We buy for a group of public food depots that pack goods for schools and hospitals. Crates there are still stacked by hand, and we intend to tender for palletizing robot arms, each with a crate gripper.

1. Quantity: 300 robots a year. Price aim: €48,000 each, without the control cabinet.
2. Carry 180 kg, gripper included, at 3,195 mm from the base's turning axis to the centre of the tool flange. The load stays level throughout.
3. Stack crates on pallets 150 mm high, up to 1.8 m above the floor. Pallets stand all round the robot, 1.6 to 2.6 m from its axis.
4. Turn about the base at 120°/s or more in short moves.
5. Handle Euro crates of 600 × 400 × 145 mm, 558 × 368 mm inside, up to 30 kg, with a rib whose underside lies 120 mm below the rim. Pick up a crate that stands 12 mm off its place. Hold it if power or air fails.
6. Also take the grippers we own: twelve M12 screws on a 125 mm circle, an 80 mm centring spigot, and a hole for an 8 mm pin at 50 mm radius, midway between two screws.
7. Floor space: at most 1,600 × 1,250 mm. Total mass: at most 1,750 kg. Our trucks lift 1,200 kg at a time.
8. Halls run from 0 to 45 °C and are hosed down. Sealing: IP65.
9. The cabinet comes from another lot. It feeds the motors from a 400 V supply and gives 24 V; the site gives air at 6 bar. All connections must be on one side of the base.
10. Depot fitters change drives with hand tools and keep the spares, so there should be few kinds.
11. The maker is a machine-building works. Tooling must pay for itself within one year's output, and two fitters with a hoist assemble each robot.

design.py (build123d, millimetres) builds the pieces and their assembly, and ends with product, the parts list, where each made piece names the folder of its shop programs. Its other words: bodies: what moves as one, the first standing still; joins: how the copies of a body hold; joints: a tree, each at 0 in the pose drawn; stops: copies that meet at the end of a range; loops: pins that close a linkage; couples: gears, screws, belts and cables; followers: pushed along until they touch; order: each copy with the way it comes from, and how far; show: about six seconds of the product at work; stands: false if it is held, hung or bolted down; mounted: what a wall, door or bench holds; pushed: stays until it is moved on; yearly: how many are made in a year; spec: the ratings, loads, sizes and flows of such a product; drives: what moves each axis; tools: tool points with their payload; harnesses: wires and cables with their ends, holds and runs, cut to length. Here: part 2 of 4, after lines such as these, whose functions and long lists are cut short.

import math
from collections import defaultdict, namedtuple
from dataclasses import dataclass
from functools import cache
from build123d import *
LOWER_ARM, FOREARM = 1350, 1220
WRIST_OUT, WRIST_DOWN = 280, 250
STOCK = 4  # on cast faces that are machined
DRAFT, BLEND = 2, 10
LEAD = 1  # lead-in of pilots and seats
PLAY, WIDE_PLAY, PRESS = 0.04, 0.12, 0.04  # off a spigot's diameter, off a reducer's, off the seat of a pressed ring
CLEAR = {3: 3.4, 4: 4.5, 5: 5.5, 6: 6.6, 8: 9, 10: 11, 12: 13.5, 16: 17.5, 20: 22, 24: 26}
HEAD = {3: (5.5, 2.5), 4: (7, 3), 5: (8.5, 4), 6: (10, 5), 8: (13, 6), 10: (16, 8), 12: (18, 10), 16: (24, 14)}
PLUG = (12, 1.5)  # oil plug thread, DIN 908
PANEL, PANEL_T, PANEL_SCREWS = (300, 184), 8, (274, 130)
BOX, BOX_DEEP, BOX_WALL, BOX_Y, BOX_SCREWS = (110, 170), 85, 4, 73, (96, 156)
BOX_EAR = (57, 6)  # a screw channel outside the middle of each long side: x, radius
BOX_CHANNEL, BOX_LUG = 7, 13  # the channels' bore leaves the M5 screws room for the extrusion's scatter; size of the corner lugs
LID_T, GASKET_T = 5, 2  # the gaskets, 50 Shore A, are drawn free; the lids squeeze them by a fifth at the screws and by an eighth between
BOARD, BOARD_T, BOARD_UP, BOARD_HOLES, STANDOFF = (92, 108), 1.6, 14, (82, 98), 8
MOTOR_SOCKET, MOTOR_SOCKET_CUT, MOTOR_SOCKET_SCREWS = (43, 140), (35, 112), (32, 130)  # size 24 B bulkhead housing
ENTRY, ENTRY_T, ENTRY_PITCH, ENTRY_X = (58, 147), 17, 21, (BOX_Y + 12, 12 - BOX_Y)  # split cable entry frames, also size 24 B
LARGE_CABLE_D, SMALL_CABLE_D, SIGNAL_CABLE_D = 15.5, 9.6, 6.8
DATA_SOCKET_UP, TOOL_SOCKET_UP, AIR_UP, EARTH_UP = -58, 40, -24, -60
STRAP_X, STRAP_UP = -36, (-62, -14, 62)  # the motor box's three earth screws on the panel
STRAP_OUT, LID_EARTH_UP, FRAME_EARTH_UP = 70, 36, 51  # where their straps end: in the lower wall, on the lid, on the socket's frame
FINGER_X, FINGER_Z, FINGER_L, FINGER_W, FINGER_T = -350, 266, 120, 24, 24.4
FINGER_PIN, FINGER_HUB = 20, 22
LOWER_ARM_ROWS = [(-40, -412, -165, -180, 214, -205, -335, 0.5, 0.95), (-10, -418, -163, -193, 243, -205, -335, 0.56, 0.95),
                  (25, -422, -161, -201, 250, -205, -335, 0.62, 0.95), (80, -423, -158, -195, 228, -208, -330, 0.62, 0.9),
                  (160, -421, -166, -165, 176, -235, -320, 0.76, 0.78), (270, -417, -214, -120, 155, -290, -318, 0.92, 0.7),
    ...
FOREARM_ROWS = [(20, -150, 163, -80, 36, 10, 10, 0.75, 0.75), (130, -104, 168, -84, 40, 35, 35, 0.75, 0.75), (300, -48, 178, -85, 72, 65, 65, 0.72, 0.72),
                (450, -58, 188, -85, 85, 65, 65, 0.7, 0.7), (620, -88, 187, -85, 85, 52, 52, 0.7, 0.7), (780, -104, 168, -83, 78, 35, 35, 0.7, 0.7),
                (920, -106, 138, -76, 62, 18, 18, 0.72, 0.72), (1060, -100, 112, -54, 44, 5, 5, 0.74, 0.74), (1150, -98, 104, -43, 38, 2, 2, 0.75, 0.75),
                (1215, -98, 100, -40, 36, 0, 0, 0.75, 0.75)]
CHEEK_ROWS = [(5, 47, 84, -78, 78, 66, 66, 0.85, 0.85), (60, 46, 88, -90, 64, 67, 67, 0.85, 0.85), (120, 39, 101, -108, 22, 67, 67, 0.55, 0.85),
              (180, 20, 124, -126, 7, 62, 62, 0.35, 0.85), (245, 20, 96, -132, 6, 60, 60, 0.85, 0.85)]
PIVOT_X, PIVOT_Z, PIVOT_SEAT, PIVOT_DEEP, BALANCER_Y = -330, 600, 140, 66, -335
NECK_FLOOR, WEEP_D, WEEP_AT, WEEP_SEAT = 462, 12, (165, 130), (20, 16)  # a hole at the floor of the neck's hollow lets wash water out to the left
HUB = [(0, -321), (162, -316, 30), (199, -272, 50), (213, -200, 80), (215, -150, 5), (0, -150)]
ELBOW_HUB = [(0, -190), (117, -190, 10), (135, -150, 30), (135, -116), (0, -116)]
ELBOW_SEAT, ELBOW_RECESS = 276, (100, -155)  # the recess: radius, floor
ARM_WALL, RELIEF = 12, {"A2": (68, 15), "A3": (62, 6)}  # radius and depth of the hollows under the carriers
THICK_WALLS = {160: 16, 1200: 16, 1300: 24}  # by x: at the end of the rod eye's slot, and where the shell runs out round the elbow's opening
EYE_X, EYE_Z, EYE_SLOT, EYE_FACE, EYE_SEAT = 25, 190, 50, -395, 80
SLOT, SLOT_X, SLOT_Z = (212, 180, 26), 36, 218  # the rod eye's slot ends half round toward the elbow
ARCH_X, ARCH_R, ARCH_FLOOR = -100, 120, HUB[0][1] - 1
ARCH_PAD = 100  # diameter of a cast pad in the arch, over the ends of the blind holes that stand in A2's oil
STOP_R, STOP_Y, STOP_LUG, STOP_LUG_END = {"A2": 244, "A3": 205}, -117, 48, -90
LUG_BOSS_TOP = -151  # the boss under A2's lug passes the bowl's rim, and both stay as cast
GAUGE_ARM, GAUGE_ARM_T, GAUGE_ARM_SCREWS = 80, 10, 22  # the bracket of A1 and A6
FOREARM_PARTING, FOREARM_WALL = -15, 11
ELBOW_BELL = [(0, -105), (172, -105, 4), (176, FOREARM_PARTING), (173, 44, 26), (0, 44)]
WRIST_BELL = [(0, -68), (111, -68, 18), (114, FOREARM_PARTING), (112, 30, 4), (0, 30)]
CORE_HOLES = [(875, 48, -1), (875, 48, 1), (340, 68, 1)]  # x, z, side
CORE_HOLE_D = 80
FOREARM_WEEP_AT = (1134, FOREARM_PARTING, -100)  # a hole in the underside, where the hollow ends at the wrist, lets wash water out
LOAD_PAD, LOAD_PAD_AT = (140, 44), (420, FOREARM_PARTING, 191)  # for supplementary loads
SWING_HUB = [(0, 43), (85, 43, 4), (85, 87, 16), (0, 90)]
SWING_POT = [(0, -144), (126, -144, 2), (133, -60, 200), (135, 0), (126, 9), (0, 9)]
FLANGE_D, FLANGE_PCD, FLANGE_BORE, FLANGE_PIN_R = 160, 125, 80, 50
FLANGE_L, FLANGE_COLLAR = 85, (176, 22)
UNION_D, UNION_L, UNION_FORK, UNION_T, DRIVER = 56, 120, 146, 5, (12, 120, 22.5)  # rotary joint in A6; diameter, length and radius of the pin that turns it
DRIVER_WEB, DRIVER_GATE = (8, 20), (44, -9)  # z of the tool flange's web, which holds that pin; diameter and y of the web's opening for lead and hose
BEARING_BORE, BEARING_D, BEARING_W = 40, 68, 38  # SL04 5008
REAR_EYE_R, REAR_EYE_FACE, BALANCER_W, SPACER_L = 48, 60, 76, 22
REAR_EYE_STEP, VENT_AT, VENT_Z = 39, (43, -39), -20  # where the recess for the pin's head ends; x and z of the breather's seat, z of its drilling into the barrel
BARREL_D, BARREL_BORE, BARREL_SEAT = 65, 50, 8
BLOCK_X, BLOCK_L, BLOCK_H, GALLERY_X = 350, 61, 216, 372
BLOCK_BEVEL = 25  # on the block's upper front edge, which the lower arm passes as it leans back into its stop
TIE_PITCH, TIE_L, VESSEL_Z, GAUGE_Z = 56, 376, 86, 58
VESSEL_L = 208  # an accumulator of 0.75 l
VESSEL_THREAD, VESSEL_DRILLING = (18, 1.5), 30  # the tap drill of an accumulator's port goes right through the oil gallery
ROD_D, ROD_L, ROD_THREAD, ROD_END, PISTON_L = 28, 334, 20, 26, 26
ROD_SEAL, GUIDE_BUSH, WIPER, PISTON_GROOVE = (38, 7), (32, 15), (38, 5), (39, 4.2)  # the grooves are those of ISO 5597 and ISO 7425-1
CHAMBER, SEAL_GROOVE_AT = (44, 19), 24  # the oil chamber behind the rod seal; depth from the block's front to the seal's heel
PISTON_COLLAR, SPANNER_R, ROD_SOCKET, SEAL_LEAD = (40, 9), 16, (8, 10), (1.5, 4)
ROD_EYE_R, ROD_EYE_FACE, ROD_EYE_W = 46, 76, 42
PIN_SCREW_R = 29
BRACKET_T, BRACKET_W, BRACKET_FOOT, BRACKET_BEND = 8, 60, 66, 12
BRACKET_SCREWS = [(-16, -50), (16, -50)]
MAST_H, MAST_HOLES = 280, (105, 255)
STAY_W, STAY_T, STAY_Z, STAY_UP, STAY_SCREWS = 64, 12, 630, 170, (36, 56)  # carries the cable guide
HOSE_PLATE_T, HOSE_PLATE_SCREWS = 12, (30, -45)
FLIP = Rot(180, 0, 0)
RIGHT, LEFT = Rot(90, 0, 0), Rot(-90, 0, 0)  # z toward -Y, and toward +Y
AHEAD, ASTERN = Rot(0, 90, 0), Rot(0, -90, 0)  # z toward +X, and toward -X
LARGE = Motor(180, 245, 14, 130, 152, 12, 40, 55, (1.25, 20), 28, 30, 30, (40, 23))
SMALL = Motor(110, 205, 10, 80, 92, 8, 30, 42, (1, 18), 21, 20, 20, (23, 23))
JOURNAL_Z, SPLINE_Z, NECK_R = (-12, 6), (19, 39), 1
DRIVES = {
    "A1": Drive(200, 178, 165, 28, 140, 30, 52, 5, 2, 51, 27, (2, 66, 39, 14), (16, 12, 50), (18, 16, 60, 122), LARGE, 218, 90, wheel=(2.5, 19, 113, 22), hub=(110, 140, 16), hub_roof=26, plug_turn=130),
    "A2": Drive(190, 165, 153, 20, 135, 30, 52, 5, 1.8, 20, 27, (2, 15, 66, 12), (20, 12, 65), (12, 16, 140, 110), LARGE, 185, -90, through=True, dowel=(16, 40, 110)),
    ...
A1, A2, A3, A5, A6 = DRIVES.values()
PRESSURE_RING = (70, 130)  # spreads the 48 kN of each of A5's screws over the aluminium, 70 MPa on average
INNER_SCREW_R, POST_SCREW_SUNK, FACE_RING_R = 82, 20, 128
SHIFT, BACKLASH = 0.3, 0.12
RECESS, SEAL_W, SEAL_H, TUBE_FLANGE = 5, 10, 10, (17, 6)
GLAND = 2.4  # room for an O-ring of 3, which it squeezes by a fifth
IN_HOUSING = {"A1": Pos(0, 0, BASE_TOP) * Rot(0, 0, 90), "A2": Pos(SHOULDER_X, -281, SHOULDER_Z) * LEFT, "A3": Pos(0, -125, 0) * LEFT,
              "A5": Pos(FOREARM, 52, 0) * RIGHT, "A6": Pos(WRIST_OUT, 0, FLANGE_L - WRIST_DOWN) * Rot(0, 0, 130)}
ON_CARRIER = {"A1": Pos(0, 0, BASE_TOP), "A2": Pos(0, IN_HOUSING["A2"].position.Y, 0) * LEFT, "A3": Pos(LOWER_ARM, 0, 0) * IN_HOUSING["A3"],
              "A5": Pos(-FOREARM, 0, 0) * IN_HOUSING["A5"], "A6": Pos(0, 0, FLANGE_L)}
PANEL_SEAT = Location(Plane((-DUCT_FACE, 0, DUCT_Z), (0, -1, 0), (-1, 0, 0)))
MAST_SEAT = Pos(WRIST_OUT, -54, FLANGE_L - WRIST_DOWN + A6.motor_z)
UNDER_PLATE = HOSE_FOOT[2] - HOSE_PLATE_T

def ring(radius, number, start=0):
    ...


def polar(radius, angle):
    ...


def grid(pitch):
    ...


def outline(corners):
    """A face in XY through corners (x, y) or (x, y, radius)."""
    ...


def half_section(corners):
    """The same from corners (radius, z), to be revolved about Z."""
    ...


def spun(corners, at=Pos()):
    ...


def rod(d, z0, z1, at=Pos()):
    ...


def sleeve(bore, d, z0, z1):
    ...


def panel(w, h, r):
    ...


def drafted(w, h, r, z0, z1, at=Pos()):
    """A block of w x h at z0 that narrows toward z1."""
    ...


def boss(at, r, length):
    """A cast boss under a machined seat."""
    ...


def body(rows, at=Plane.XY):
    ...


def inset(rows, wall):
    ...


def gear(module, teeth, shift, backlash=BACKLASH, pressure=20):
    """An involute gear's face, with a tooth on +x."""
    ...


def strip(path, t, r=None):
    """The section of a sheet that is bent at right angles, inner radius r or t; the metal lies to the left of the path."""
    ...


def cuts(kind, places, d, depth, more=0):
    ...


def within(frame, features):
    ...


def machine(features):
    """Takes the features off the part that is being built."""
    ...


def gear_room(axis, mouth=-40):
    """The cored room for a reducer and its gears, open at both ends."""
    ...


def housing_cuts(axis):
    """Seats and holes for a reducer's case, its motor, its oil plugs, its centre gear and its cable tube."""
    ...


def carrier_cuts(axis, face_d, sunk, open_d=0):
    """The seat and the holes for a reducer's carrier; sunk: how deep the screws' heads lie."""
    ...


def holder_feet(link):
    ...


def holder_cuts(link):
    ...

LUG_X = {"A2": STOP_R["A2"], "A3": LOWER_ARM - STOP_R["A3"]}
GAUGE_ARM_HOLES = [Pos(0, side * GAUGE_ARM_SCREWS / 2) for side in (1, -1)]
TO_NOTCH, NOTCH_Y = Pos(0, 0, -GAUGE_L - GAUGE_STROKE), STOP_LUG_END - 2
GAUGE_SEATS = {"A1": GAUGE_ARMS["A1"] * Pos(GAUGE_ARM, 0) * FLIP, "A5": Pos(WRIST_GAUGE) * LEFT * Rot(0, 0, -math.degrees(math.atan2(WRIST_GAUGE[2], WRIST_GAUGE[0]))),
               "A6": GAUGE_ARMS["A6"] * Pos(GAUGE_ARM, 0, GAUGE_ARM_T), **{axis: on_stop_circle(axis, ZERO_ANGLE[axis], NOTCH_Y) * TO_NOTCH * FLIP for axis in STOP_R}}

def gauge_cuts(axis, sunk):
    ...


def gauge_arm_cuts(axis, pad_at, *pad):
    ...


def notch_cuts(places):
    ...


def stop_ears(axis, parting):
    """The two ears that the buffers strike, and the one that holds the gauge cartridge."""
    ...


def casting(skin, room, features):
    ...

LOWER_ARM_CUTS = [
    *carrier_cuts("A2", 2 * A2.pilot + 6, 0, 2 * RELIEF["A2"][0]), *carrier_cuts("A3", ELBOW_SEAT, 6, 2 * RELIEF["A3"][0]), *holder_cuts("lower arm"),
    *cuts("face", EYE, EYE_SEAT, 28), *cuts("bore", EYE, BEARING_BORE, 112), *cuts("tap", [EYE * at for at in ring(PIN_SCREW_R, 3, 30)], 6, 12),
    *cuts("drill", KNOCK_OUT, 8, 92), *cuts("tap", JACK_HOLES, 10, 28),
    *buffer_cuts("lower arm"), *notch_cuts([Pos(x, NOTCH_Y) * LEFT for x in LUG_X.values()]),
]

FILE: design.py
@cache
def lower_arm_skin():
    with BuildPart() as part:
        add(body(LOWER_ARM_ROWS))
        add(spun(ELBOW_HUB, Pos(LOWER_ARM, 0, 0) * LEFT))
        fillet(part.edges(Select.NEW), BLEND)
        add(spun(HUB, LEFT))
        add(rod(ARCH_PAD, ARCH_FLOOR, HUB[1][1] + BLEND, Pos(ARCH_X, 0, 0) * LEFT))
        add(spun([(0, -225), (62, -225), (40, LUG_BOSS_TOP, 5), (0, LUG_BOSS_TOP)], Pos(LUG_X["A2"], 0, 0) * LEFT))
        add(spun([(0, -178), (48, -178), (38, -147, 4), (0, -147)], Pos(LUG_X["A3"], 0, 0) * LEFT))
        add([drafted(STOP_LUG + 4, 66, 4, 0, side * STOP_LUG / 2, Pos(x, STOP_LUG_END - 33)) for x in LUG_X.values() for side in (1, -1)])
        add([boss(at, 21, 20) for at in holder_feet("lower arm")])
    return part.part


@cache
def lower_arm_room():
    elbow, floor = Pos(LOWER_ARM, 0, 0) * LEFT, RECESS + STOCK
    walls = [THICK_WALLS.get(x, ARM_WALL) for x, *_ in LOWER_ARM_ROWS[:-1]]
    rows = [(x, y0 + wall, y1 - ARM_WALL, z0 + wall, z1 - wall, *rest) for (x, y0, y1, z0, z1, *rest), wall in zip(LOWER_ARM_ROWS, walls)]
    with BuildPart() as part:
        add(body([(-75, *rows[0][1:]), *rows]))
        add(spun([(0, ARCH_FLOOR), (160, ARCH_FLOOR), (185, -309), (203, -309), (203, -100), (0, -100)], LEFT), mode=Mode.SUBTRACT)
        add([rod(100, -440, -150, Pos(EYE_X, 0, EYE_Z) * LEFT), rod(280, ELBOW_RECESS[1] - 1, -100, elbow)], mode=Mode.SUBTRACT)
        add([rod(30, -22, 0, at) for at in holder_feet("lower arm")[1:]], mode=Mode.SUBTRACT)
        add(rod(2 * ARCH_R, -470, ARCH_FLOOR, Pos(ARCH_X, 0, 0) * LEFT))
        extrude(Pos(SLOT_X, BALANCER_Y - EYE_SLOT / 2, SLOT_Z) * LEFT * panel(*SLOT), EYE_SLOT)
        add(rod(EYE_SLOT, SLOT[2] - SLOT[1] / 2, 0, Pos(SLOT_X + SLOT[0] / 2, BALANCER_Y, SLOT_Z)))
        add(spun([(0, -320), (ELBOW_RECESS[0] + 4, -320), (ELBOW_RECESS[0], ELBOW_RECESS[1], 5), (0, ELBOW_RECESS[1])], elbow))
        add(spun([(0, floor), (A2.pilot + 7, floor, 3), (A2.pilot + 9, 62, 10), (A2.flange + 6, 84, 6), (A2.flange + 6, 190), (0, 190)], ON_CARRIER["A2"]))
        add([spun([(0, -deep), (r, -deep, 4), (r, 30), (0, 30)], ON_CARRIER[axis]) for axis, (r, deep) in RELIEF.items()])
        add(boss(holder_feet("lower arm")[0], 21, 20), mode=Mode.SUBTRACT)
    return part.part


def make_lower_arm():
    return casting(lower_arm_skin(), lower_arm_room(), LOWER_ARM_CUTS)


# ---------------------------------------------------------------- forearm and wrist

ON_EDGE = Plane((0, FOREARM_PARTING, 0), (1, 0, 0), (0, -1, 0))
FOREARM_CUTS = [
    *housing_cuts("A3"), *cuts("face", IN_HOUSING["A3"] * A3.motor_seat, 330, STOCK + 1, LARGE.shaft + 24),
    *housing_cuts("A5"), *cuts("face", IN_HOUSING["A5"] * A5.motor_seat, 216, STOCK + 1, SMALL.shaft + 24),
    *gauge_cuts("A3", 40), *notch_cuts(Pos(FOREARM, 0, 0) * GAUGE_SEATS["A5"] * TO_NOTCH),
    *holder_cuts("forearm"), *cuts("pad", Pos(LOAD_PAD_AT) * Pos(0, -25, 10) * LEFT * Rot(0, 0, 90), 20, 50, LOAD_PAD[0] + 4),
    *cuts("tap", [Pos(LOAD_PAD_AT) * Pos(side * 50, 0) for side in (1, -1)], 8, 12), *cuts("drill", Pos(FOREARM_WEEP_AT) * FLIP, WEEP_D, FOREARM_WALL + 5),
]
SWING_GATE = Pos(WRIST_OUT, -133, 3) * RIGHT
SWING_FRAME_CUTS = [
    *cuts("face", IN_HOUSING["A6"] * Pos(0, 0, A6.motor_z), 272, 10, 2 * (A6.tube_r - STOCK)), *cuts("face", IN_HOUSING["A6"] * A6.motor_seat, 160, 20, SMALL.shaft + 24),
    *housing_cuts("A6"), *cuts("tap", [MAST_SEAT * Pos(*at) for at in BRACKET_SCREWS], 8, 14), *carrier_cuts("A5", 184, 10),
    *cuts("face", SWING_GATE, 48, STOCK + 3), *gauge_cuts("A5", 12), *gauge_arm_cuts("A6", 16, 50, 6, 64),
]


def on_edge(rows):
    return body([(x, y0, y1, -z1, -z0, *rest) for x, y0, y1, z0, z1, *rest in rows], ON_EDGE)


@cache
def forearm_skin():
    with BuildPart() as part:
        add(on_edge(FOREARM_ROWS))
        add(spun(ELBOW_BELL, LEFT))
        add(spun(WRIST_BELL, Pos(FOREARM, 0, 0) * LEFT))
        add(stop_ears("A3", FOREARM_PARTING))
        add([drafted(LOAD_PAD[0], 40, 3, 0, side * LOAD_PAD[1] / 2, Pos(LOAD_PAD_AT) * Pos(0, 0, STOCK - 20) * LEFT) for side in (1, -1)])
        add([boss(at, 19, FOREARM_PARTING - at.position.Y - 4) for at in holder_feet("forearm")])
    return part.part


@cache
def forearm_room():
    with BuildPart() as part:
        add(on_edge(inset(FOREARM_ROWS, FOREARM_WALL)))
        add([rod(2 * (DRIVES[axis].flange + 6 + FOREARM_WALL), -60, 200, IN_HOUSING[axis]) for axis in ("A3", "A5")], mode=Mode.SUBTRACT)
        add([rod(24, -24, 0, Pos(LOAD_PAD_AT) * Pos(side * 50, 0)) for side in (1, -1)], mode=Mode.SUBTRACT)
        add([rod(34, -26, 0, at) for at in holder_feet("forearm")], mode=Mode.SUBTRACT)
        add([rod(CORE_HOLE_D, 10, 140, Pos(x, FOREARM_PARTING, z) * (LEFT if side > 0 else RIGHT)) for x, z, side in CORE_HOLES])
        add(gear_room("A3") + gear_room("A5"))
    return part.part


def make_forearm():
    return casting(forearm_skin(), forearm_room(), FOREARM_CUTS)


@cache
def swing_frame_skin():
    motor = (IN_HOUSING["A6"] * A6.motor_seat).position
    with BuildPart() as part:
        add(spun(SWING_POT, Pos(WRIST_OUT, 0, 0)))
        add(spun([(0, -62), (44, -62, 10), (76, -28, 10), (78, 0), (77, 9), (0, 9)], Pos(motor.X, motor.Y)))
        add(body(CHEEK_ROWS))
        add(spun(SWING_HUB, LEFT))
    return part.part


@cache
def swing_frame_room():
    with BuildPart() as part:
        add(gear_room("A6"))
    return part.part


def make_swing_frame():
    return casting(swing_frame_skin(), swing_frame_room(), SWING_FRAME_CUTS)


def make_pressure_ring():
    bore, d = PRESSURE_RING
    with BuildPart() as part:
        revolve(sleeve(bore, d, 0, A5.washer), Axis.Z)
        with Locations(*A5.out_holes):
            Hole(CLEAR[A5.out_screws[1]] / 2)
    return part.part


TOOL_HOLES = ring(FLANGE_PCD / 2, 12)
TOOL_PIN = Pos(*polar(FLANGE_PIN_R, 15))
FLANGE_SUMP = FLANGE_L - GLAND
DRIVER_SEAT, DRIVER_SUNK = Pos(0, DRIVER[2], DRIVER_WEB[1]), DRIVER_WEB[1] - DRIVER_WEB[0]
FLANGE_OUTSIDE = [(FLANGE_D / 2 - LEAD, 0), (FLANGE_D / 2, LEAD), (FLANGE_D / 2, FLANGE_L - FLANGE_COLLAR[1]), (FLANGE_COLLAR[0] / 2, FLANGE_L - 14),
                  (FLANGE_COLLAR[0] / 2, FLANGE_L + RECESS)]
FLANGE_INSIDE = [(FLANGE_BORE / 2 + LEAD, 0), (FLANGE_BORE / 2, LEAD), (FLANGE_BORE / 2, DRIVER_WEB[0]), (10, DRIVER_WEB[0]), (10, DRIVER_WEB[1]),
                 (A6.bore + 1, DRIVER_WEB[1]), (A6.bore + 1, FLANGE_SUMP - SEAL_H),
                 (A6.tube_r + SEAL_W, FLANGE_SUMP - SEAL_H), (A6.tube_r + SEAL_W, FLANGE_SUMP - LEAD), (A6.tube_r + SEAL_W + LEAD, FLANGE_SUMP),
                 (A6.sump_r, FLANGE_SUMP), (A6.sump_r, FLANGE_L), (A6.lip, FLANGE_L), (A6.lip, FLANGE_L + RECESS - LEAD), (A6.lip + LEAD, FLANGE_L + RECESS)]
FLANGE_SEATS = [at * Pos(0, 0, FLANGE_L - A6.out_grip) * FLIP for at in A6.out_holes]
TOOL_FLANGE_CUTS = [*cuts("face", FLANGE_SEATS, 15, FLANGE_L - A6.out_grip), *cuts("drill", FLANGE_SEATS, CLEAR[8], A6.out_grip + 1),
                    *cuts("tap", [at * FLIP for at in TOOL_HOLES], 12, 20), *cuts("ream", TOOL_PIN * FLIP, 8, 10),
                    *cuts("drill", Pos(0, DRIVER_GATE[1], DRIVER_WEB[1]), DRIVER_GATE[0], DRIVER_SUNK + 1), *cuts("ream", DRIVER_SEAT, DRIVER[0], DRIVER_SUNK + 1),
                    *notch_cuts(Pos(-WRIST_OUT, 0, WRIST_DOWN) * GAUGE_SEATS["A6"] * TO_NOTCH)]


def turned(outside, inside=None, features=()):
    """A turned piece from its outer and inner line, both with z rising."""
    inside = inside or [(0, outside[0][1]), (0, outside[-1][1])]
    with BuildPart() as part:
        revolve(half_section(outside + inside[::-1]), Axis.Z)
        machine(features)
    return part.part


def bush(bore, d, length):
    return turned([(d / 2, 0), (d / 2, length)], [(bore / 2, 0), (bore / 2, length)])


def make_tool_flange():
    return turned(FLANGE_OUTSIDE, FLANGE_INSIDE, TOOL_FLANGE_CUTS)


def tube_lines(g):
    """A cable tube: it hangs from the housing's roof and runs in a lip seal under the carrier. Its nose has the lead-in of DIN 3760."""
    r, low, top = g.tube_r - PLAY / 2, -SEAL_H - 10, g.motor_z + TUBE_FLANGE[1]
    return ([(r - 3, low), (r, low + 7), *groove(r, g.motor_z - 12, g.motor_z - 8, GLAND), (r, g.motor_z), (g.tube_r + TUBE_FLANGE[0], g.motor_z), (g.tube_r + TUBE_FLANGE[0], top)],
            [(g.tube_r - 4.2, low), (g.tube_r - 5, low + 2), (g.tube_r - 5, top - 4), (g.tube_r - 1, top)],
            cuts("drill", [Pos(0, 0, TUBE_FLANGE[1]) * at for at in g.tube_screws], CLEAR[6], TUBE_FLANGE[1] + 1))


UNION_SEAT, UNION_HOLES = Pos(0, 0, A6.motor_z + TUBE_FLANGE[1]), ring(A6.tube_r + 10, 2)
UNION_CUTS = cuts("tap", [UNION_SEAT * at for at in UNION_HOLES], 5, TUBE_FLANGE[1] + 2)


def make_a1_cable_tube():
    return turned(*tube_lines(A1))


def make_a6_cable_tube():
    outside, inside, holes = tube_lines(A6)
    return turned(outside, inside, holes + UNION_CUTS)


def make_rotary_joint_stator():
    """z = 0 is the underside of its flange."""
    with BuildPart() as part:
        extrude(panel(2 * (A6.tube_r + TUBE_FLANGE[0]), 24, 11), UNION_T)
        add(rod(UNION_D, -UNION_L, UNION_T))
        add([rod(30, -UNION_L, -10), rod(42, 10 - UNION_L, -10), *[rod(CLEAR[5], 0, UNION_T, at) for at in UNION_HOLES]], mode=Mode.SUBTRACT)
    return part.part


def make_rotary_joint_rotor():
    with BuildPart() as part:
        add([rod(30 - PLAY, -UNION_FORK, -11), rod(42 - PLAY, 10.05 - UNION_L, -10.05), rod(UNION_D, -UNION_FORK, UNION_T - UNION_FORK)])
        extrude(Pos(0, DRIVER[2] + 6, -UNION_FORK) * panel(DRIVER[0] + 0.1, 25, 6), UNION_T, mode=Mode.SUBTRACT)
    return part.part


# ---------------------------------------------------------------- reducers

def bearing_section(bore, d, z0, z1):
    """Two rings and the ball between them."""
    r0, r1, mid = bore / 2, d / 2, (z0 + z1) / 2
    wall = (r1 - r0) / 4
    with BuildSketch(Plane.XZ) as sketch:
        with Locations((r0 + wall / 2, mid), (r1 - wall / 2, mid)):
            Rectangle(wall, z1 - z0)
        with Locations(((r0 + r1) / 2, mid)):
            Circle(wall * 1.2)
    return sketch.sketch


def reducer_case(g):
    """The pin housing with its ring of pins."""
    (low, high), back, top = g.cell, g.face - g.rim, g.length - 2
    with BuildPart() as part:
        revolve(half_section([(g.seat, 8), (g.pilot, 8), (g.pilot, back), (g.flange, back), (g.flange, g.face), (g.pilot - WIDE_PLAY / 2, g.face),
                              (g.pilot - WIDE_PLAY / 2, top - LEAD), (g.pilot - LEAD, top), (g.seat, top), (g.seat, high), (g.pin_circle, high),
                              (g.pin_circle, low), (g.seat, low)]), Axis.Z)
        revolve(sleeve(2 * g.pilot - 4.8, 2 * g.pilot + 1, g.face + 4, g.face + 8), Axis.Z, mode=Mode.SUBTRACT)
        add([rod(2 * g.pin_r, low, high, at) for at in ring(g.pin_circle, g.pins)])
        size = g.case_screws[1]
        add([rod(size if g.through else CLEAR[size], back, g.face, at) for at in g.case_holes], mode=Mode.SUBTRACT)
    return part.part


def posts(g, room=0):
    radius, width = g.post
    with BuildSketch() as sketch:
        for angle in (60, 180, 300):
            SlotArc(Edge.make_circle(radius, start_angle=angle - 14, end_angle=angle + 14), width + 2 * room)
        if g.through:
            with PolarLocations((radius + INNER_SCREW_R) / 2, 3, 60):
                SlotCenterToCenter(radius - INNER_SCREW_R, width - 2 + 2 * room)
    return sketch.sketch


def reducer_carrier(g):
    """Output plate, three posts and holding plate."""
    (low, high), core, lip = g.cell, g.seat - g.ball - PLAY / 2, g.lip - WIDE_PLAY / 2
    with BuildPart() as part:
        revolve(half_section([(g.bore, 0), (lip - LEAD, 0), (lip, LEAD), (lip, low - g.ball - 0.05), (core, low - g.ball - 0.05), (core, low), (g.bore, low)]), Axis.Z)
        if not g.wheel:
            add(rod(2 * g.bore + 2, 0, low / 2))
        extrude(Pos(0, 0, low) * posts(g), high - low, dir=(0, 0, 1))
        revolve(half_section([(g.bore, high), (core, high), (core, high + g.ball + 0.05), (lip, high + g.ball + 0.05), (lip, g.length), (g.bore, g.length)]), Axis.Z)
        add([rod(g.crank_d, low - 8, g.length, at) for at in ring(g.crank_r, 3)], mode=Mode.SUBTRACT)
        size = g.out_screws[1]
        add([rod(CLEAR[size], 0, g.length, at) if g.through else rod(size, 0, 1.5 * size + 3, at) for at in g.out_holes], mode=Mode.SUBTRACT)
        if g.through:
            add([rod(HEAD[size][0] + 2, g.out_grip, g.length, at) for at in g.out_holes], mode=Mode.SUBTRACT)
            revolve(sleeve(2 * FACE_RING_R - 4, 2 * FACE_RING_R + 4, 0, GLAND), Axis.Z, mode=Mode.SUBTRACT)
        if g.dowel:
            add(rod(g.dowel[0] + PLAY, 0, g.dowel[1] / 2 + 2, Pos(g.dowel[2], 0)), mode=Mode.SUBTRACT)
        if g.hub:
            add([rod(g.hub[1], g.hub_z[0], g.length), rod(sum(g.hub[:2]) / 2, g.hub_z[0] - 1.5, g.length)], mode=Mode.SUBTRACT)
    return part.part


def reducer_disc(g):
    """A cycloid disc, one lobe fewer than there are pins. The second disc is the same, turned over."""
    rim, count = [], (g.pins - 1) * 10
    for k in range(count):
        turn = complex(*polar(1, 360 * k / count))
        normal = g.pin_circle * turn - g.throw * g.pins * turn ** g.pins
        point = 1j * (g.pin_circle * turn - g.throw * turn ** g.pins - (g.pin_r + 0.2) * normal / abs(normal))
        rim.append((point.real, point.imag))
    lobes = [Edge.make_three_point_arc(*(rim[(k + i) % count] for i in arc)) for k in range(0, count, 10) for arc in ((-1, 0, 1), (1, 2, 3), (3, 5, 7), (7, 8, 9))]
    with BuildPart() as part:
        extrude(Face(Wire(lobes)), g.disc_t, dir=(0, 0, 1))
        extrude(posts(g, g.throw + 0.6), g.disc_t, dir=(0, 0, 1), mode=Mode.SUBTRACT)
        Hole(g.bore + 2)
        with PolarLocations(g.crank_r, 3):
            Hole(g.cam)
    return part.part


def reducer_crank(g):
    """A crankshaft with its two eccentric bearings and its spur gear."""
    module, _, teeth, width = g.gears
    with BuildPart() as part:
        add(rod(g.crank_d - PLAY, g.cell[0] - 8, g.length + 2))
        for k, side in enumerate((1, -1)):
            add(rod(2 * g.cam - PLAY, 0, g.disc_t + 1.4, Pos(0, side * g.throw, g.cell[0] + 0.1 + k * (g.disc_t + 1.4))))
        extrude(Pos(0, 0, g.length + 2) * gear(module, teeth, -SHIFT), width)
    return part.part


def reducer_bearing(g):
    with BuildPart() as part:
        revolve(bearing_section(2 * (g.seat - g.ball), 2 * g.seat, 0, g.ball), Axis.Z)
    return part.part


def lip_seal(bore, d, h):
    """Its lip is drawn free, inside the shaft that spreads it."""
    r0, r1 = bore / 2, d / 2
    t = (r1 - r0) / 4
    with BuildPart() as part:
        revolve(half_section([(r0 + t / 2, 0), (r1, 0), (r1, h), (r1 - t, h), (r1 - t, h / 3), (r0 + 1.5 * t, h / 3), (r0 + 1.5 * t, h * 0.9), (r0 - t / 2, h * 0.9),
                              (r0 - t / 2, h * 0.6)]), Axis.Z)
    return part.part


def reducer_seal(g):
    return lip_seal(2 * g.lip, 2 * g.seat, g.ball // 2)


def o_ring(bore, cord=3):
    with BuildPart() as part:
        Torus((bore + cord) / 2, cord / 2)
    return part.part


def centre_gear(g):
    """The hollow double gear between the motor's pinion and the cranks. It runs in two ball bearings, clear of the cable tube."""
    (module, _, teeth, width), (bore, d, bearing_w), (lower, upper) = g.wheel, g.hub, g.hub_z
    top, shoulder = g.motor_z + g.motor.pinion_z - 1, bore + (d - bore) // 6
    with BuildPart() as part:
        extrude(Pos(0, 0, top - width) * gear(module, teeth, -SHIFT), width)
        add(rod(2 * g.hub_boss[0] + 10, upper - 1, top), mode=Mode.SUBTRACT)
        add([rod(bore - PLAY, lower, upper + bearing_w), rod(shoulder, g.length + 0.05, upper - 0.05)])
        extrude(Pos(0, 0, g.length + 1) * gear(*g.gears[:2], SHIFT), g.gears[3] + 2)
        Hole(g.bore)
    return part.part


def hub_bearing(g):
    with BuildPart() as part:
        revolve(bearing_section(*g.hub[:2], 0, g.hub[2]), Axis.Z)
    return part.part


def make_a1_reducer_case(): return reducer_case(A1)
def make_a1_carrier(): return reducer_carrier(A1)
def make_a1_cycloid_disc(): return reducer_disc(A1)
def make_a1_crank(): return reducer_crank(A1)
def make_a1_main_bearing(): return reducer_bearing(A1)
def make_a1_output_seal(): return reducer_seal(A1)
def make_a1_case_o_ring(): return o_ring(2 * A1.pilot - 5)
def make_a1_tube_o_ring(): return o_ring(2 * A1.tube_r - 5)
def make_a1_sump_o_ring(): return o_ring(2 * A1.sump_r - 6)
def make_a1_centre_gear(): return centre_gear(A1)
def make_a1_gear_bearing(): return hub_bearing(A1)
def make_a1_tube_seal(): return lip_seal(2 * A1.tube_r, 2 * (A1.tube_r + SEAL_W), SEAL_H)


def make_a2_reducer_case(): return reducer_case(A2)
def make_a2_carrier(): return reducer_carrier(A2)
def make_a2_cycloid_disc(): return reducer_disc(A2)
def make_a2_crank(): return reducer_crank(A2)
def make_a2_main_bearing(): return reducer_bearing(A2)
def make_a2_output_seal(): return reducer_seal(A2)
def make_a2_face_o_ring(): return o_ring(2 * FACE_RING_R - 3)
def make_a2_case_o_ring(): return o_ring(2 * A2.pilot - 5)


def make_a3_reducer_case(): return reducer_case(A3)
def make_a3_carrier(): return reducer_carrier(A3)
def make_a3_cycloid_disc(): return reducer_disc(A3)
def make_a3_crank(): return reducer_crank(A3)
def make_a3_main_bearing(): return reducer_bearing(A3)
def make_a3_output_seal(): return reducer_seal(A3)
def make_a3_case_o_ring(): return o_ring(2 * A3.pilot - 5)


def make_a5_reducer_case(): return reducer_case(A5)
def make_a5_carrier(): return reducer_carrier(A5)
def make_a5_cycloid_disc(): return reducer_disc(A5)
def make_a5_crank(): return reducer_crank(A5)
def make_a5_main_bearing(): return reducer_bearing(A5)
def make_a5_output_seal(): return reducer_seal(A5)
def make_a5_case_o_ring(): return o_ring(2 * A5.pilot - 5)


def make_a6_reducer_case(): return reducer_case(A6)
def make_a6_carrier(): return reducer_carrier(A6)
def make_a6_cycloid_disc(): return reducer_disc(A6)
def make_a6_crank(): return reducer_crank(A6)
def make_a6_main_bearing(): return reducer_bearing(A6)
def make_a6_output_seal(): return reducer_seal(A6)
def make_a6_case_o_ring(): return o_ring(2 * A6.pilot - 5)
def make_a6_tube_o_ring(): return o_ring(2 * A6.tube_r - 5)
def make_a6_sump_o_ring(): return o_ring(2 * A6.sump_r - 6)
def make_a6_centre_gear(): return centre_gear(A6)
def make_a6_gear_bearing(): return hub_bearing(A6)
def make_a6_tube_seal(): return lip_seal(2 * A6.tube_r, 2 * (A6.tube_r + SEAL_W), SEAL_H)


# ---------------------------------------------------------------- pinions
# The journals are ground; the teeth are hobbed and hardened, but not ground

def pinion_line(g):
    """The blank of a motor's pinion: gear, neck, journal, neck and spline. The necks give the hob its run-out."""
    (module, teeth, width), (fine, splines), z = g.pinion, g.motor.spline, g.motor.pinion_z
    tip, crest, journal = module * (teeth / 2 + 1 + SHIFT), fine * (splines / 2 + 1), (g.motor.journal - PLAY / 4) / 2
    near, far = (math.floor(min(2 * r - 4.5 * m - 0.3, g.motor.journal - 1)) / 2 - NECK_R for r, m in ((tip, module), (crest, fine)))
    return [(tip, z - width), (tip, z), (near, z), (near, JOURNAL_Z[0]), (journal, JOURNAL_Z[0]), (journal, JOURNAL_Z[1]),
            (far, JOURNAL_Z[1]), (far, SPLINE_Z[0]), (crest, SPLINE_Z[0]), (crest, SPLINE_Z[1] - LEAD), (crest - LEAD, SPLINE_Z[1])]


def pinion(g):
    module, teeth, width = g.pinion
    line = pinion_line(g)
    with BuildPart() as part:
        extrude(Pos(0, 0, line[0][1]) * gear(module, teeth, SHIFT), width)
        for (neck, z0), (_, z1) in (line[2:4], line[6:8]):
            flare = neck + NECK_R + 0.1
            revolve(half_section([(0, z0), (flare, z0), (neck, z0, NECK_R), (neck, z1, NECK_R), (flare, z1), (0, z1)]), Axis.Z)
        add(rod(2 * line[4][0], *JOURNAL_Z))
        extrude(Pos(0, 0, SPLINE_Z[0]) * gear(*g.motor.spline, 0, 0.05), SPLINE_Z[1] - SPLINE_Z[0])
        revolve(half_section([(line[-2][0] + 1, line[-2][1] - 1), (line[-2][0] + 1, line[-1][1]), line[-1]]), Axis.Z, mode=Mode.SUBTRACT)
        Hole(CLEAR[6] / 2)
    return part.part


def make_a1_pinion(): return pinion(A1)
def make_a2_pinion(): return pinion(A2)
def make_a3_pinion(): return pinion(A3)
def make_a5_pinion(): return pinion(A5)
def make_a6_pinion(): return pinion(A6)


# ---------------------------------------------------------------- motors

MOTOR_BEARINGS, STATOR, BRAKE, RESOLVER = (0.02, 0.73), (0.12, 0.58), (0.6, 0.72), (0.84, 0.94)  # shares of the length
SHAFT_SEAL_Z, SHAFT_SEAL_H = -2, 7  # the floor of its seat in the pilot, and its width; its lip faces the oil

def motor_case(m):
    side = m.width - 8
    with BuildPart() as part:
        extrude(panel(side, side, m.width / 12), m.at(0.8))
        add([rod(2 * HEAD[m.screw][0], 0, m.length, at) for at in grid([m.pitch] * 2)], mode=Mode.SUBTRACT)
        extrude(panel(m.width, m.width, m.width / 14), m.plate)
        revolve(half_section([(0, m.at(0.8)), (m.width * 0.4, m.at(0.8)), (m.width * 0.38, m.length, 8), (0, m.length)]), Axis.Z)
        revolve(half_section([(0, -9), (m.pilot / 2 - LEAD, -9), (m.pilot / 2 - PLAY / 2, -8), (m.pilot / 2 - PLAY / 2, 0), (0, 0)]), Axis.Z)
        revolve(sleeve(m.pilot - 4.8, m.pilot + 1, -6, -2), Axis.Z, mode=Mode.SUBTRACT)
        for mouth, plug in zip(m.sockets, m.plugs):
            add([rod(plug + 4, -39 - plug // 2, 0, mouth), rod(plug, 0, m.width * 0.15 + 20, mouth * Pos(0, 0, -35) * ASTERN)])
        add([rod(CLEAR[m.screw], 0, m.plate, at) for at in grid([m.pitch] * 2)], mode=Mode.SUBTRACT)
        for d, z0, z1 in [(m.shaft + 1, -9, m.at(0.97)), (m.seal, -9, SHAFT_SEAL_Z), (m.width * 0.85, m.at(0.11), m.at(BRAKE[1])), (m.width / 2, m.at(0.82), m.at(0.97)),
                          *[(m.shaft + 28, m.at(share), m.at(share) + 14) for share in MOTOR_BEARINGS]]:
            add(rod(d, z0, z1), mode=Mode.SUBTRACT)
    return part.part


def motor_rotor(m):
    """Shaft with its pilot bore and spline socket, magnets and brake disc."""
    with BuildPart() as part:
        add(rod(m.shaft - PLAY, JOURNAL_Z[0], m.at(RESOLVER[1])))
        add(rod(m.shaft + 6, m.at(0.11) + 0.05, m.at(BRAKE[1]) - 0.05))
        add(rod(m.width / 2 - 2, m.at(STATOR[0]) + 16, m.at(STATOR[1]) - 16))
        add(rod(m.width * 0.6, m.at(BRAKE[0]) + 5.2, m.at(BRAKE[0]) + 8.8))
        extrude(Pos(0, 0, SPLINE_Z[1]) * gear(*m.spline, 0.06, 0), -30, mode=Mode.SUBTRACT)
        add([rod(m.journal, JOURNAL_Z[0], SPLINE_Z[0] - 1), rod(6, SPLINE_Z[1], SPLINE_Z[1] + 18)], mode=Mode.SUBTRACT)
    return part.part


def motor_stator(m):
    """The stack with twelve wound teeth."""
    z0, z1 = map(m.at, STATOR)
    with BuildPart() as part:
        revolve(sleeve(m.width / 2, m.width * 0.85, z0 + 16, z1 - 16), Axis.Z)
        with Locations((0, 0, (z0 + z1) / 2)), PolarLocations(m.width * 0.33, 12):
            Box(m.width * 0.12, m.width * 0.12, z1 - z0)
    return part.part


def motor_brake(m):
    z0, z1 = map(m.at, BRAKE)
    with BuildPart() as part:
        revolve(sleeve(m.shaft + 10, m.width * 0.75, z0, z1), Axis.Z)
        add(rod(m.width * 0.6 + 4, z0 + 5, z0 + 9), mode=Mode.SUBTRACT)
    return part.part


def motor_resolver(m):
    with BuildPart() as part:
        revolve(sleeve(m.shaft + 1, m.width / 2, *map(m.at, RESOLVER)), Axis.Z)
    return part.part


def motor_bearing(m):
    with BuildPart() as part:
        revolve(bearing_section(m.shaft, m.shaft + 28, 0, 14), Axis.Z)
    return part.part


def make_large_motor_case(): return motor_case(LARGE)
def make_large_motor_rotor(): return motor_rotor(LARGE)
def make_large_motor_stator(): return motor_stator(LARGE)
def make_large_motor_brake(): return motor_brake(LARGE)
def make_large_motor_resolver(): return motor_resolver(LARGE)
def make_large_motor_bearing(): return motor_bearing(LARGE)
def make_large_motor_seal(): return lip_seal(LARGE.shaft, LARGE.seal, SHAFT_SEAL_H)
def make_large_motor_o_ring(): return o_ring(LARGE.pilot - 5)


def make_small_motor_case(): return motor_case(SMALL)
def make_small_motor_rotor(): return motor_rotor(SMALL)
def make_small_motor_stator(): return motor_stator(SMALL)
def make_small_motor_brake(): return motor_brake(SMALL)
def make_small_motor_resolver(): return motor_resolver(SMALL)
def make_small_motor_bearing(): return motor_bearing(SMALL)
def make_small_motor_seal(): return lip_seal(SMALL.shaft, SMALL.seal, SHAFT_SEAL_H)
def make_small_motor_o_ring(): return o_ring(SMALL.pilot - 5)


# ---------------------------------------------------------------- balancer

TIES = grid((TIE_PITCH, TIE_PITCH))
BARREL_X, BARREL_L = REAR_EYE_FACE - BARREL_SEAT, BLOCK_X - REAR_EYE_FACE + 2 * BARREL_SEAT
REAR_FACE, BLOCK_BACK, BLOCK_FRONT = Pos(REAR_EYE_FACE, 0) * AHEAD, Pos(BLOCK_X, 0) * ASTERN, Pos(BLOCK_X + BLOCK_L, 0) * AHEAD
VESSEL_PORTS = [Pos(0, 0, side * VESSEL_Z) * BLOCK_BACK for side in (1, -1)]
GALLERY_ENDS = [Pos(GALLERY_X, 0, BLOCK_H / 2), Pos(GALLERY_X, 0, -BLOCK_H / 2) * FLIP]
GAUGE_PORT, FILL_PORT = SIDE_PORTS = [Pos(GALLERY_X, -BALANCER_W / 2, side * GAUGE_Z) * RIGHT for side in (1, -1)]
ROD_SEAL_SEAT, BUSH_SEAT = BLOCK_FRONT * Pos(0, 0, -SEAL_GROOVE_AT), BLOCK_FRONT * Pos(0, 0, -WIPER[1])
VENT_PORT = Pos(VENT_AT[0], 0, VENT_AT[1]) * FLIP  # it faces down, so that no water stands on the breather
REAR_EYE_CUTS = [*cuts("pad", Pos(REAR_EYE_STEP - REAR_EYE_R - 2, -BEARING_W / 2) * RIGHT, 2 * REAR_EYE_R + 4, (BALANCER_W - BEARING_W) / 2, 2 * REAR_EYE_R + 4),
                 *cuts("bore", Pos(0, -BEARING_W / 2) * RIGHT, BEARING_D - PRESS, BEARING_W), *cuts("bore", Pos(0, BALANCER_W / 2) * LEFT, BEARING_D - 6, 21),
                 *cuts("bore", REAR_FACE, BARREL_D, BARREL_SEAT), *cuts("tap", [REAR_FACE * at for at in TIES], 10, 14),
                 *cuts("drill", Pos(BARREL_X, 0, VENT_Z) * AHEAD, 6, BARREL_X - VENT_AT[0] + 3), *cuts("face", VENT_PORT, 22, 8), *cuts("tap", VENT_PORT, PLUG[0], 11, PLUG[1]),
                 *cuts("drill", VENT_PORT, 8, VENT_Z - VENT_AT[1] + 4)]
BLOCK_CUTS = [*cuts("bore", BLOCK_BACK, BARREL_D, BARREL_SEAT), *cuts("bore", BLOCK_BACK * Pos(0, 0, -BARREL_SEAT), *CHAMBER),
              *cuts("bore", BLOCK_FRONT, WIPER[0] - PRESS, WIPER[1]), *cuts("bore", BUSH_SEAT, GUIDE_BUSH[0] - PRESS, GUIDE_BUSH[1]),
              *cuts("bore", BLOCK_BACK * Pos(0, 0, -BARREL_SEAT - CHAMBER[1]), ROD_D + 0.2, 15), *cuts("groove", ROD_SEAL_SEAT, ROD_SEAL[0], ROD_SEAL[1] + 1, ROD_D),
              *cuts("drill", [BLOCK_BACK * at for at in TIES], CLEAR[10], BLOCK_L + 1), *cuts("tap", VESSEL_PORTS, VESSEL_THREAD[0], 15, VESSEL_THREAD[1]),
              *cuts("drill", VESSEL_PORTS, VESSEL_THREAD[0] - VESSEL_THREAD[1], VESSEL_DRILLING),
              *cuts("drill", GALLERY_ENDS, 8, BLOCK_H / 2 - 20), *cuts("tap", GALLERY_ENDS, PLUG[0], 14, PLUG[1]),
              *cuts("drill", SIDE_PORTS, 5, BALANCER_W / 2), *cuts("tap", SIDE_PORTS, PLUG[0], 15, PLUG[1])]
ROD_EYE_CUTS = [*cuts("bore", Pos(0, -ROD_EYE_W / 2) * RIGHT, BEARING_D - PRESS, (ROD_EYE_W + BEARING_W) / 2), *cuts("bore", Pos(0, ROD_EYE_W / 2) * LEFT, BEARING_D - 6, 4),
                *cuts("tap", Pos(-ROD_EYE_FACE, 0) * ASTERN, ROD_THREAD, ROD_END + 4)]


def eye_outline(r, face, half):
    """A round head that tapers to a square shank."""
    way = math.copysign(1, face)
    return [(face, -half), (face, half), (way * r * 0.2, r, r), (-way * r, r, r * 0.99), (-way * r, -r, r * 0.99), (way * r * 0.2, -r, r)]


REAR_EYE_OUTLINE, ROD_EYE_OUTLINE = eye_outline(REAR_EYE_R, REAR_EYE_FACE, 40), eye_outline(ROD_EYE_R, -ROD_EYE_FACE, 18)


def eye(corners, width, features):
    with BuildPart() as part:
        extrude(Plane.XZ * outline(corners), width / 2, both=True)
        machine(features)
    return part.part


def make_balancer_rear_eye():
    return eye(REAR_EYE_OUTLINE, BALANCER_W, REAR_EYE_CUTS)


def make_balancer_rod_eye():
    return eye(ROD_EYE_OUTLINE, ROD_EYE_W, ROD_EYE_CUTS)


def make_balancer_block():
    with BuildPart() as part:
        with Locations((BLOCK_X + BLOCK_L / 2, 0, 0)):
            Box(BLOCK_L, BALANCER_W, BLOCK_H)
        chamfer(part.edges().group_by(Axis.Z)[-1].sort_by(Axis.X)[-1], BLOCK_BEVEL)
        machine(BLOCK_CUTS)
    return part.part


def groove(r, z0, z1, depth):
    return [(r, z0), (r - depth, z0), (r - depth, z1), (r, z1)]


BARREL_R, ROD_R, PISTON_R, PIN_R, END_R = (BARREL_D - PLAY) / 2, (ROD_D - PLAY) / 2, BARREL_BORE / 2 - PLAY, (BEARING_BORE - PLAY / 2) / 2, ROD_THREAD / 2
BARREL_LINES = ([(BARREL_R - LEAD, 0), (BARREL_R, LEAD), *groove(BARREL_R, 2.5, 6.5, GLAND), *groove(BARREL_R, BARREL_L - 6.5, BARREL_L - 2.5, GLAND),
                 (BARREL_R, BARREL_L - LEAD), (BARREL_R - LEAD, BARREL_L)],
                [(BARREL_BORE / 2 + SEAL_LEAD[0], 0), (BARREL_BORE / 2, SEAL_LEAD[1]), (BARREL_BORE / 2, BARREL_L - SEAL_LEAD[1]), (BARREL_BORE / 2 + SEAL_LEAD[0], BARREL_L)])
ROD_LINE = [(END_R - 2, -ROD_END), (END_R, 2 - ROD_END), (END_R, -5), (END_R - 2, -5), (END_R - 2, 0), (ROD_R, 0), *groove(ROD_R, 3, 7, GLAND),
            (ROD_R, ROD_L - SEAL_LEAD[1]), (ROD_R - SEAL_LEAD[0], ROD_L), (END_R - 2, ROD_L), (END_R - 2, ROD_L + 5), (END_R, ROD_L + 5), (END_R, ROD_L + ROD_END - 2),
            (END_R - 2, ROD_L + ROD_END)]
PISTON_END = PISTON_L + PISTON_COLLAR[1]
PISTON_LINES = ([(PISTON_R - LEAD, 0), (PISTON_R, LEAD), *groove(PISTON_R, (PISTON_L - PISTON_GROOVE[1]) / 2, (PISTON_L + PISTON_GROOVE[1]) / 2, PISTON_R - PISTON_GROOVE[0] / 2),
                 (PISTON_R, PISTON_L - LEAD), (PISTON_R - LEAD, PISTON_L), (PISTON_COLLAR[0] / 2, PISTON_L), (PISTON_COLLAR[0] / 2, PISTON_END)],
                [(END_R, 0), (END_R, PISTON_L), (ROD_D / 2, PISTON_L), (ROD_D / 2, PISTON_END - 2), (ROD_D / 2 + 0.8, PISTON_END)],
                cuts("drill", [at * FLIP for at in ring(SPANNER_R, 2)], 5, 6))  # for a face spanner
REAR_PIN_L, EYE_PIN_L = BEARING_W + SPACER_L + PIVOT_DEEP - 2, 108
REAR_PIN_LINES = ([(PIN_R - LEAD, -REAR_PIN_L), (PIN_R, 3 - REAR_PIN_L), (PIN_R, 0), (25, 0), (25, 2), (37, 2), (37, 8), (35, 10)], [(CLEAR[16] / 2, -REAR_PIN_L), (CLEAR[16] / 2, 10)])
SPACER_R = BEARING_D / 2 - 3.5  # the rear eye's recess holds the spacer in line until the pin comes
SPACER_LINES = ([(SPACER_R, 0), (SPACER_R, SPACER_L - 2), (25, SPACER_L - 2), (25, SPACER_L)],
                [(BEARING_BORE / 2, 0), (BEARING_BORE / 2, SPACER_L - 0.5), (BEARING_BORE / 2 + 0.5, SPACER_L)])
EYE_PIN_LINES = ([(PIN_R - LEAD, -EYE_PIN_L), (PIN_R, 3 - EYE_PIN_L), (PIN_R, 0), (37, 0), (37, 7), (36, 8)], None,
                 cuts("drill", [Pos(0, 0, 8) * at for at in ring(PIN_SCREW_R, 3, 30)], CLEAR[6], 9))


def make_balancer_barrel(): return turned(*BARREL_LINES)
def make_balancer_piston(): return turned(*PISTON_LINES)
def make_rear_pin(): return turned(*REAR_PIN_LINES)
def make_eye_pin(): return turned(*EYE_PIN_LINES)
def make_barrel_o_ring(): return o_ring(BARREL_D - 5)
def make_piston_o_ring(): return o_ring(PISTON_GROOVE[0], 3.5)
def make_piston_seal(): return bush(PISTON_GROOVE[0] + 5.6, BARREL_BORE, 4)
def make_guide_bush(): return bush(ROD_D, *GUIDE_BUSH)
def make_rod_seal(): return lip_seal(ROD_D, *ROD_SEAL)
def make_rod_wiper(): return lip_seal(ROD_D, *WIPER)
def make_rod_o_ring(): return o_ring(ROD_D - 5)
def make_pivot_spacer(): return turned(*SPACER_LINES)


def make_balancer_rod():
    """A key in its rear end holds it while piston and eye are tightened."""
    with BuildPart() as part:
        add(turned(ROD_LINE, features=cuts("drill", Pos(0, 0, -ROD_END) * FLIP, ROD_SOCKET[0], ROD_SOCKET[1] + 2)))
        extrude(Pos(0, 0, -ROD_END) * hexagon(ROD_SOCKET[0]), ROD_SOCKET[1], mode=Mode.SUBTRACT)
    return part.part


def make_eye_bearing_inner_ring():
    half = BEARING_W / 2
    return turned([(25, -half), *groove(25, 4 - half, half - 4, -4), (25, half)], [(BEARING_BORE / 2, -half), (BEARING_BORE / 2, half)])


def make_eye_bearing_outer_ring():
    half = BEARING_W / 2
    return turned([(BEARING_D / 2, -half), (BEARING_D / 2, half)], [(25.03, -half), *groove(25.03, 3.97 - half, half - 3.97, -4), (25.03, half)])


def make_accumulator():
    with BuildPart() as part:
        revolve(half_section([(0, -12), (9, -12), (9, 0), (14, 0), (14, 18), (48, 30, 44), (48, VESSEL_L - 26, 44), (12, VESSEL_L - 14), (12, VESSEL_L, 2), (0, VESSEL_L)]), Axis.Z)
        extrude(hexagon(32), 14)
        revolve(half_section([(0, -12), (4, -12), (4, 23), (42, 35, 38), (42, VESSEL_L - 31, 38), (4, VESSEL_L - 18), (0, VESSEL_L - 18)]), Axis.Z, mode=Mode.SUBTRACT)
    return part.part


def make_fill_coupling():
    with BuildPart() as part:
        revolve(half_section([(0, -12), (6, -12), (6, 12), (10, 12), (10, 34, 2), (0, 34)]), Axis.Z)
        extrude(hexagon(17), 8)
    return part.part


def make_bursting_plug():
    """The disc lies behind the thread, and blows off through the head."""
    with BuildPart() as part:
        add(rod(PLUG[0], -10.5, 0))
        extrude(hexagon(19), 12)
        add([rod(6, -10.5, 1), rod(8, 2, 12)], mode=Mode.SUBTRACT)
    return part.part


def make_breather():
    """Air passes the filter and leaves by holes under the cap's rim."""
    with BuildPart() as part:
        revolve(half_section([(0, -8), (PLUG[0] / 2, -8), (PLUG[0] / 2, 11), (10, 11), (10, 19, 3), (0, 19)]), Axis.Z)
        extrude(hexagon(17), 6)
        add(rod(6, -8, 14), mode=Mode.SUBTRACT)
        add(rod(3, -7, 7, Pos(0, 0, 8.5) * LEFT), mode=Mode.SUBTRACT)
    return part.part


def make_pressure_gauge():
    with BuildPart() as part:
        revolve(half_section([(0, -12), (6, -12), (6, 8), (20, 8, 2), (20, 26), (18, 26), (18, 25), (0, 25)]), Axis.Z)
        extrude(hexagon(17), 6)
    return part.part


# ---------------------------------------------------------------- connector boxes, brackets and stops

PANEL_FRONT = PANEL_SEAT * Pos(0, 0, PANEL_T)
BOX_HOLES = [(at.position.X, at.position.Y) for at in grid(BOX_SCREWS)] + [(side * BOX_EAR[0], 0) for side in (1, -1)]
MOTOR_SOCKET_HOLES = grid(MOTOR_SOCKET_SCREWS)
BOARD_SEATS = [Pos(0, BOARD_UP) * at for at in grid(BOARD_HOLES)]
ENTRY_HOLES = [Pos(0, (2 - k) * ENTRY_PITCH) for k in range(len(DRIVES))]
POWER_CABLES = [LARGE_CABLE_D if g.motor is LARGE else SMALL_CABLE_D for g in DRIVES.values()]
PANEL_EARTHS = [Pos(BOX_Y + STRAP_X, up, PANEL_T) for up in STRAP_UP]
BOX_EARTH, LID_EARTH = Pos(0, BOX_WALL - BOX[1] / 2, STRAP_OUT) * LEFT, Pos(STRAP_X, LID_EARTH_UP) * FLIP  # both are masked from the paint, and their screws set in sealant
PANEL_CUTS = [*cuts("tap", [Pos(x, 0, PANEL_T) * at for x in ENTRY_X for at in MOTOR_SOCKET_HOLES], 5, PANEL_T + 2),
              *cuts("tap", [Pos(side * BOX_Y + x, y, PANEL_T) for side in (1, -1) for x, y in BOX_HOLES], 5, PANEL_T + 2),
              *cuts("tap", [Pos(0, y, PANEL_T) for y in (TOOL_SOCKET_UP, AIR_UP)], 16, PANEL_T + 3, 1.5), *cuts("tap", Pos(0, EARTH_UP, PANEL_T), 8, PANEL_T + 3),
              *cuts("tap", PANEL_EARTHS, 5, PANEL_T + 2)]
BOX_CUTS = cuts("tap", BOX_EARTH * Pos(0, 0, -BOX_WALL) * FLIP, 5, BOX_WALL + 2)
MOTOR_LID_CUTS = cuts("tap", [Pos(0, 0, LID_T) * at for at in MOTOR_SOCKET_HOLES], 4, LID_T + 2) + cuts("tap", LID_EARTH, 5, LID_T + 2)
DATA_LID_CUTS = [*cuts("tap", Pos(0, DATA_SOCKET_UP, LID_T), 16, LID_T + 2, 1), *cuts("drill", [Pos(0, 0, LID_T) * at for at in BOARD_SEATS], CLEAR[3], LID_T + 2)]


def plate(shape, t, windows=(), holes=(), features=()):
    """A flat piece: its outline, windows, round holes (place, diameter) and what is drilled after cutting."""
    with BuildPart() as part:
        extrude(shape, t)
        for window in windows:
            extrude(window, t, mode=Mode.SUBTRACT)
        for at, d in holes:
            with Locations(at):
                Hole(d / 2)
        machine(features)
    return part.part


def make_connector_panel():
    return plate(panel(*PANEL, 8), PANEL_T, [Pos(x, 0) * panel(*MOTOR_SOCKET_CUT, 3) for x in ENTRY_X], [(at, CLEAR[8]) for at in grid(PANEL_SCREWS)], PANEL_CUTS)


def box_outline():
    (x, y), (ear, r) = (size / 2 for size in BOX), BOX_EAR
    side = [(x, -y, 7), (x, -r, 2), (ear + r, -r, r - 1), (ear + r, r, r - 1), (x, r, 2), (x, y, 7)]
    return outline(side + [(-u, -v, radius) for u, v, radius in side])


def box_section():
    """The extruded wall of both boxes, with six screw channels."""
    with BuildSketch() as sketch:
        add(box_outline())
        Rectangle(BOX[0] - 2 * BOX_WALL, BOX[1] - 2 * BOX_LUG, mode=Mode.SUBTRACT)
        Rectangle(BOX[0] - 2 * BOX_LUG, BOX[1] - 2 * BOX_WALL, mode=Mode.SUBTRACT)
        fillet(sketch.face().inner_wires()[0].vertices(), 3)
        with Locations(*BOX_HOLES):
            Circle(BOX_CHANNEL / 2, mode=Mode.SUBTRACT)
    return sketch.sketch


def make_motor_box(): return plate(box_section(), BOX_DEEP, features=BOX_CUTS)
def make_data_box(): return plate(box_section(), BOX_DEEP)
def make_box_gasket(): return plate(box_section(), GASKET_T)


def make_motor_box_lid():
    return plate(box_outline(), LID_T, [panel(*MOTOR_SOCKET_CUT, 3)], [(at, CLEAR[5]) for at in BOX_HOLES], MOTOR_LID_CUTS)


def make_data_box_lid():
    return plate(box_outline(), LID_T, [], [(at, CLEAR[5]) for at in BOX_HOLES], DATA_LID_CUTS)


def make_resolver_board():
    return plate(panel(*BOARD, 2), BOARD_T, [], [(at, 3.2) for at in grid(BOARD_HOLES)])


def make_motor_socket():
    with BuildPart() as part:
        extrude(panel(*MOTOR_SOCKET, 4), 5)
        extrude(panel(MOTOR_SOCKET[0], 118, 5), 29)
        extrude(Pos(0, 0, 29) * panel(35, 110, 3), -12, mode=Mode.SUBTRACT)
        extrude(panel(34, 110, 3), -12)
        add([rod(CLEAR[4], 0, 5, at) for at in MOTOR_SOCKET_HOLES], mode=Mode.SUBTRACT)
    return part.part


def cable_entry(cables):
    """A split frame whose slit grommets seal round five cables, take their pull and earth their screens on the panel."""
    return plate(panel(*ENTRY, 6), ENTRY_T, [], [*zip(ENTRY_HOLES, cables), *[(at, CLEAR[5]) for at in MOTOR_SOCKET_HOLES]])


def make_power_entry(): return cable_entry(POWER_CABLES)
def make_signal_entry(): return cable_entry([SIGNAL_CABLE_D] * len(DRIVES))


def panel_socket(front_d):
    """A round socket or coupling that screws into an M16 hole."""
    with BuildPart() as part:
        add([rod(16, -10, 0), rod(front_d, 0, 20)])
        extrude(hexagon(20), 5)
        add(rod(front_d - 4, 8, 20), mode=Mode.SUBTRACT)
    return part.part


def make_data_socket(): return panel_socket(17)
def make_tool_socket(): return panel_socket(12)
def make_air_coupling(): return panel_socket(15)


def make_board_standoff():
    with BuildPart() as part:
        extrude(hexagon(5.5), STANDOFF)
        Hole(1.5)
    return part.part


MAST_CUTS = cuts("tap", [Pos(0, 0, z) * LEFT for z in MAST_HOLES], 8, BRACKET_T + 3)


def make_wrist_mast():
    with BuildPart() as part:
        extrude(Plane.YZ * strip([(-BRACKET_FOOT, 0), (0, 0), (0, MAST_H)], BRACKET_T, BRACKET_BEND), BRACKET_W / 2, both=True)
        add([rod(CLEAR[8], 0, BRACKET_T, Pos(*at)) for at in BRACKET_SCREWS], mode=Mode.SUBTRACT)
        machine(MAST_CUTS)
    return part.part


HOSE_PLATE_CUTS = cuts("tap", [Pos(0, 0, -UNDER_PLATE) * at for at in holder_feet("turntable")[1:]], 8, HOSE_PLATE_T + 3)
FINGER_CUTS = cuts("ream", Pos(0, 0, FINGER_T), FINGER_PIN + 0.05, FINGER_T + 1)
STAY_CUTS = cuts("tap", Pos(0, STAY_UP, STAY_T), 8, STAY_T + 3)
GAUGE_ARM_CUTS = within(Pos(0, 0, GAUGE_ARM_T), cuts("tap", Pos(GAUGE_ARM, 0), 8, GAUGE_ARM_T + 3) + cuts("drill", GAUGE_ARM_HOLES, CLEAR[6], GAUGE_ARM_T + 3))


def make_cable_stay():
    half, foot, top = STAY_W / 2, STAY_SCREWS[1] / 2 + 14, STAY_UP + 22
    return plate(outline([(-half, -foot, 8), (half, -foot, 8), (half, top, 20), (-half, top, 20)]), STAY_T, [], [(at, CLEAR[8]) for at in grid(STAY_SCREWS)], STAY_CUTS)


def make_gauge_bracket():
    half, end = GAUGE_ARM_SCREWS / 2 + 9, GAUGE_ARM + 11
    return plate(outline([(-8, -half, 3), (end, -11, 9), (end, 11, 9), (-8, half, 3)]), GAUGE_ARM_T, features=GAUGE_ARM_CUTS)
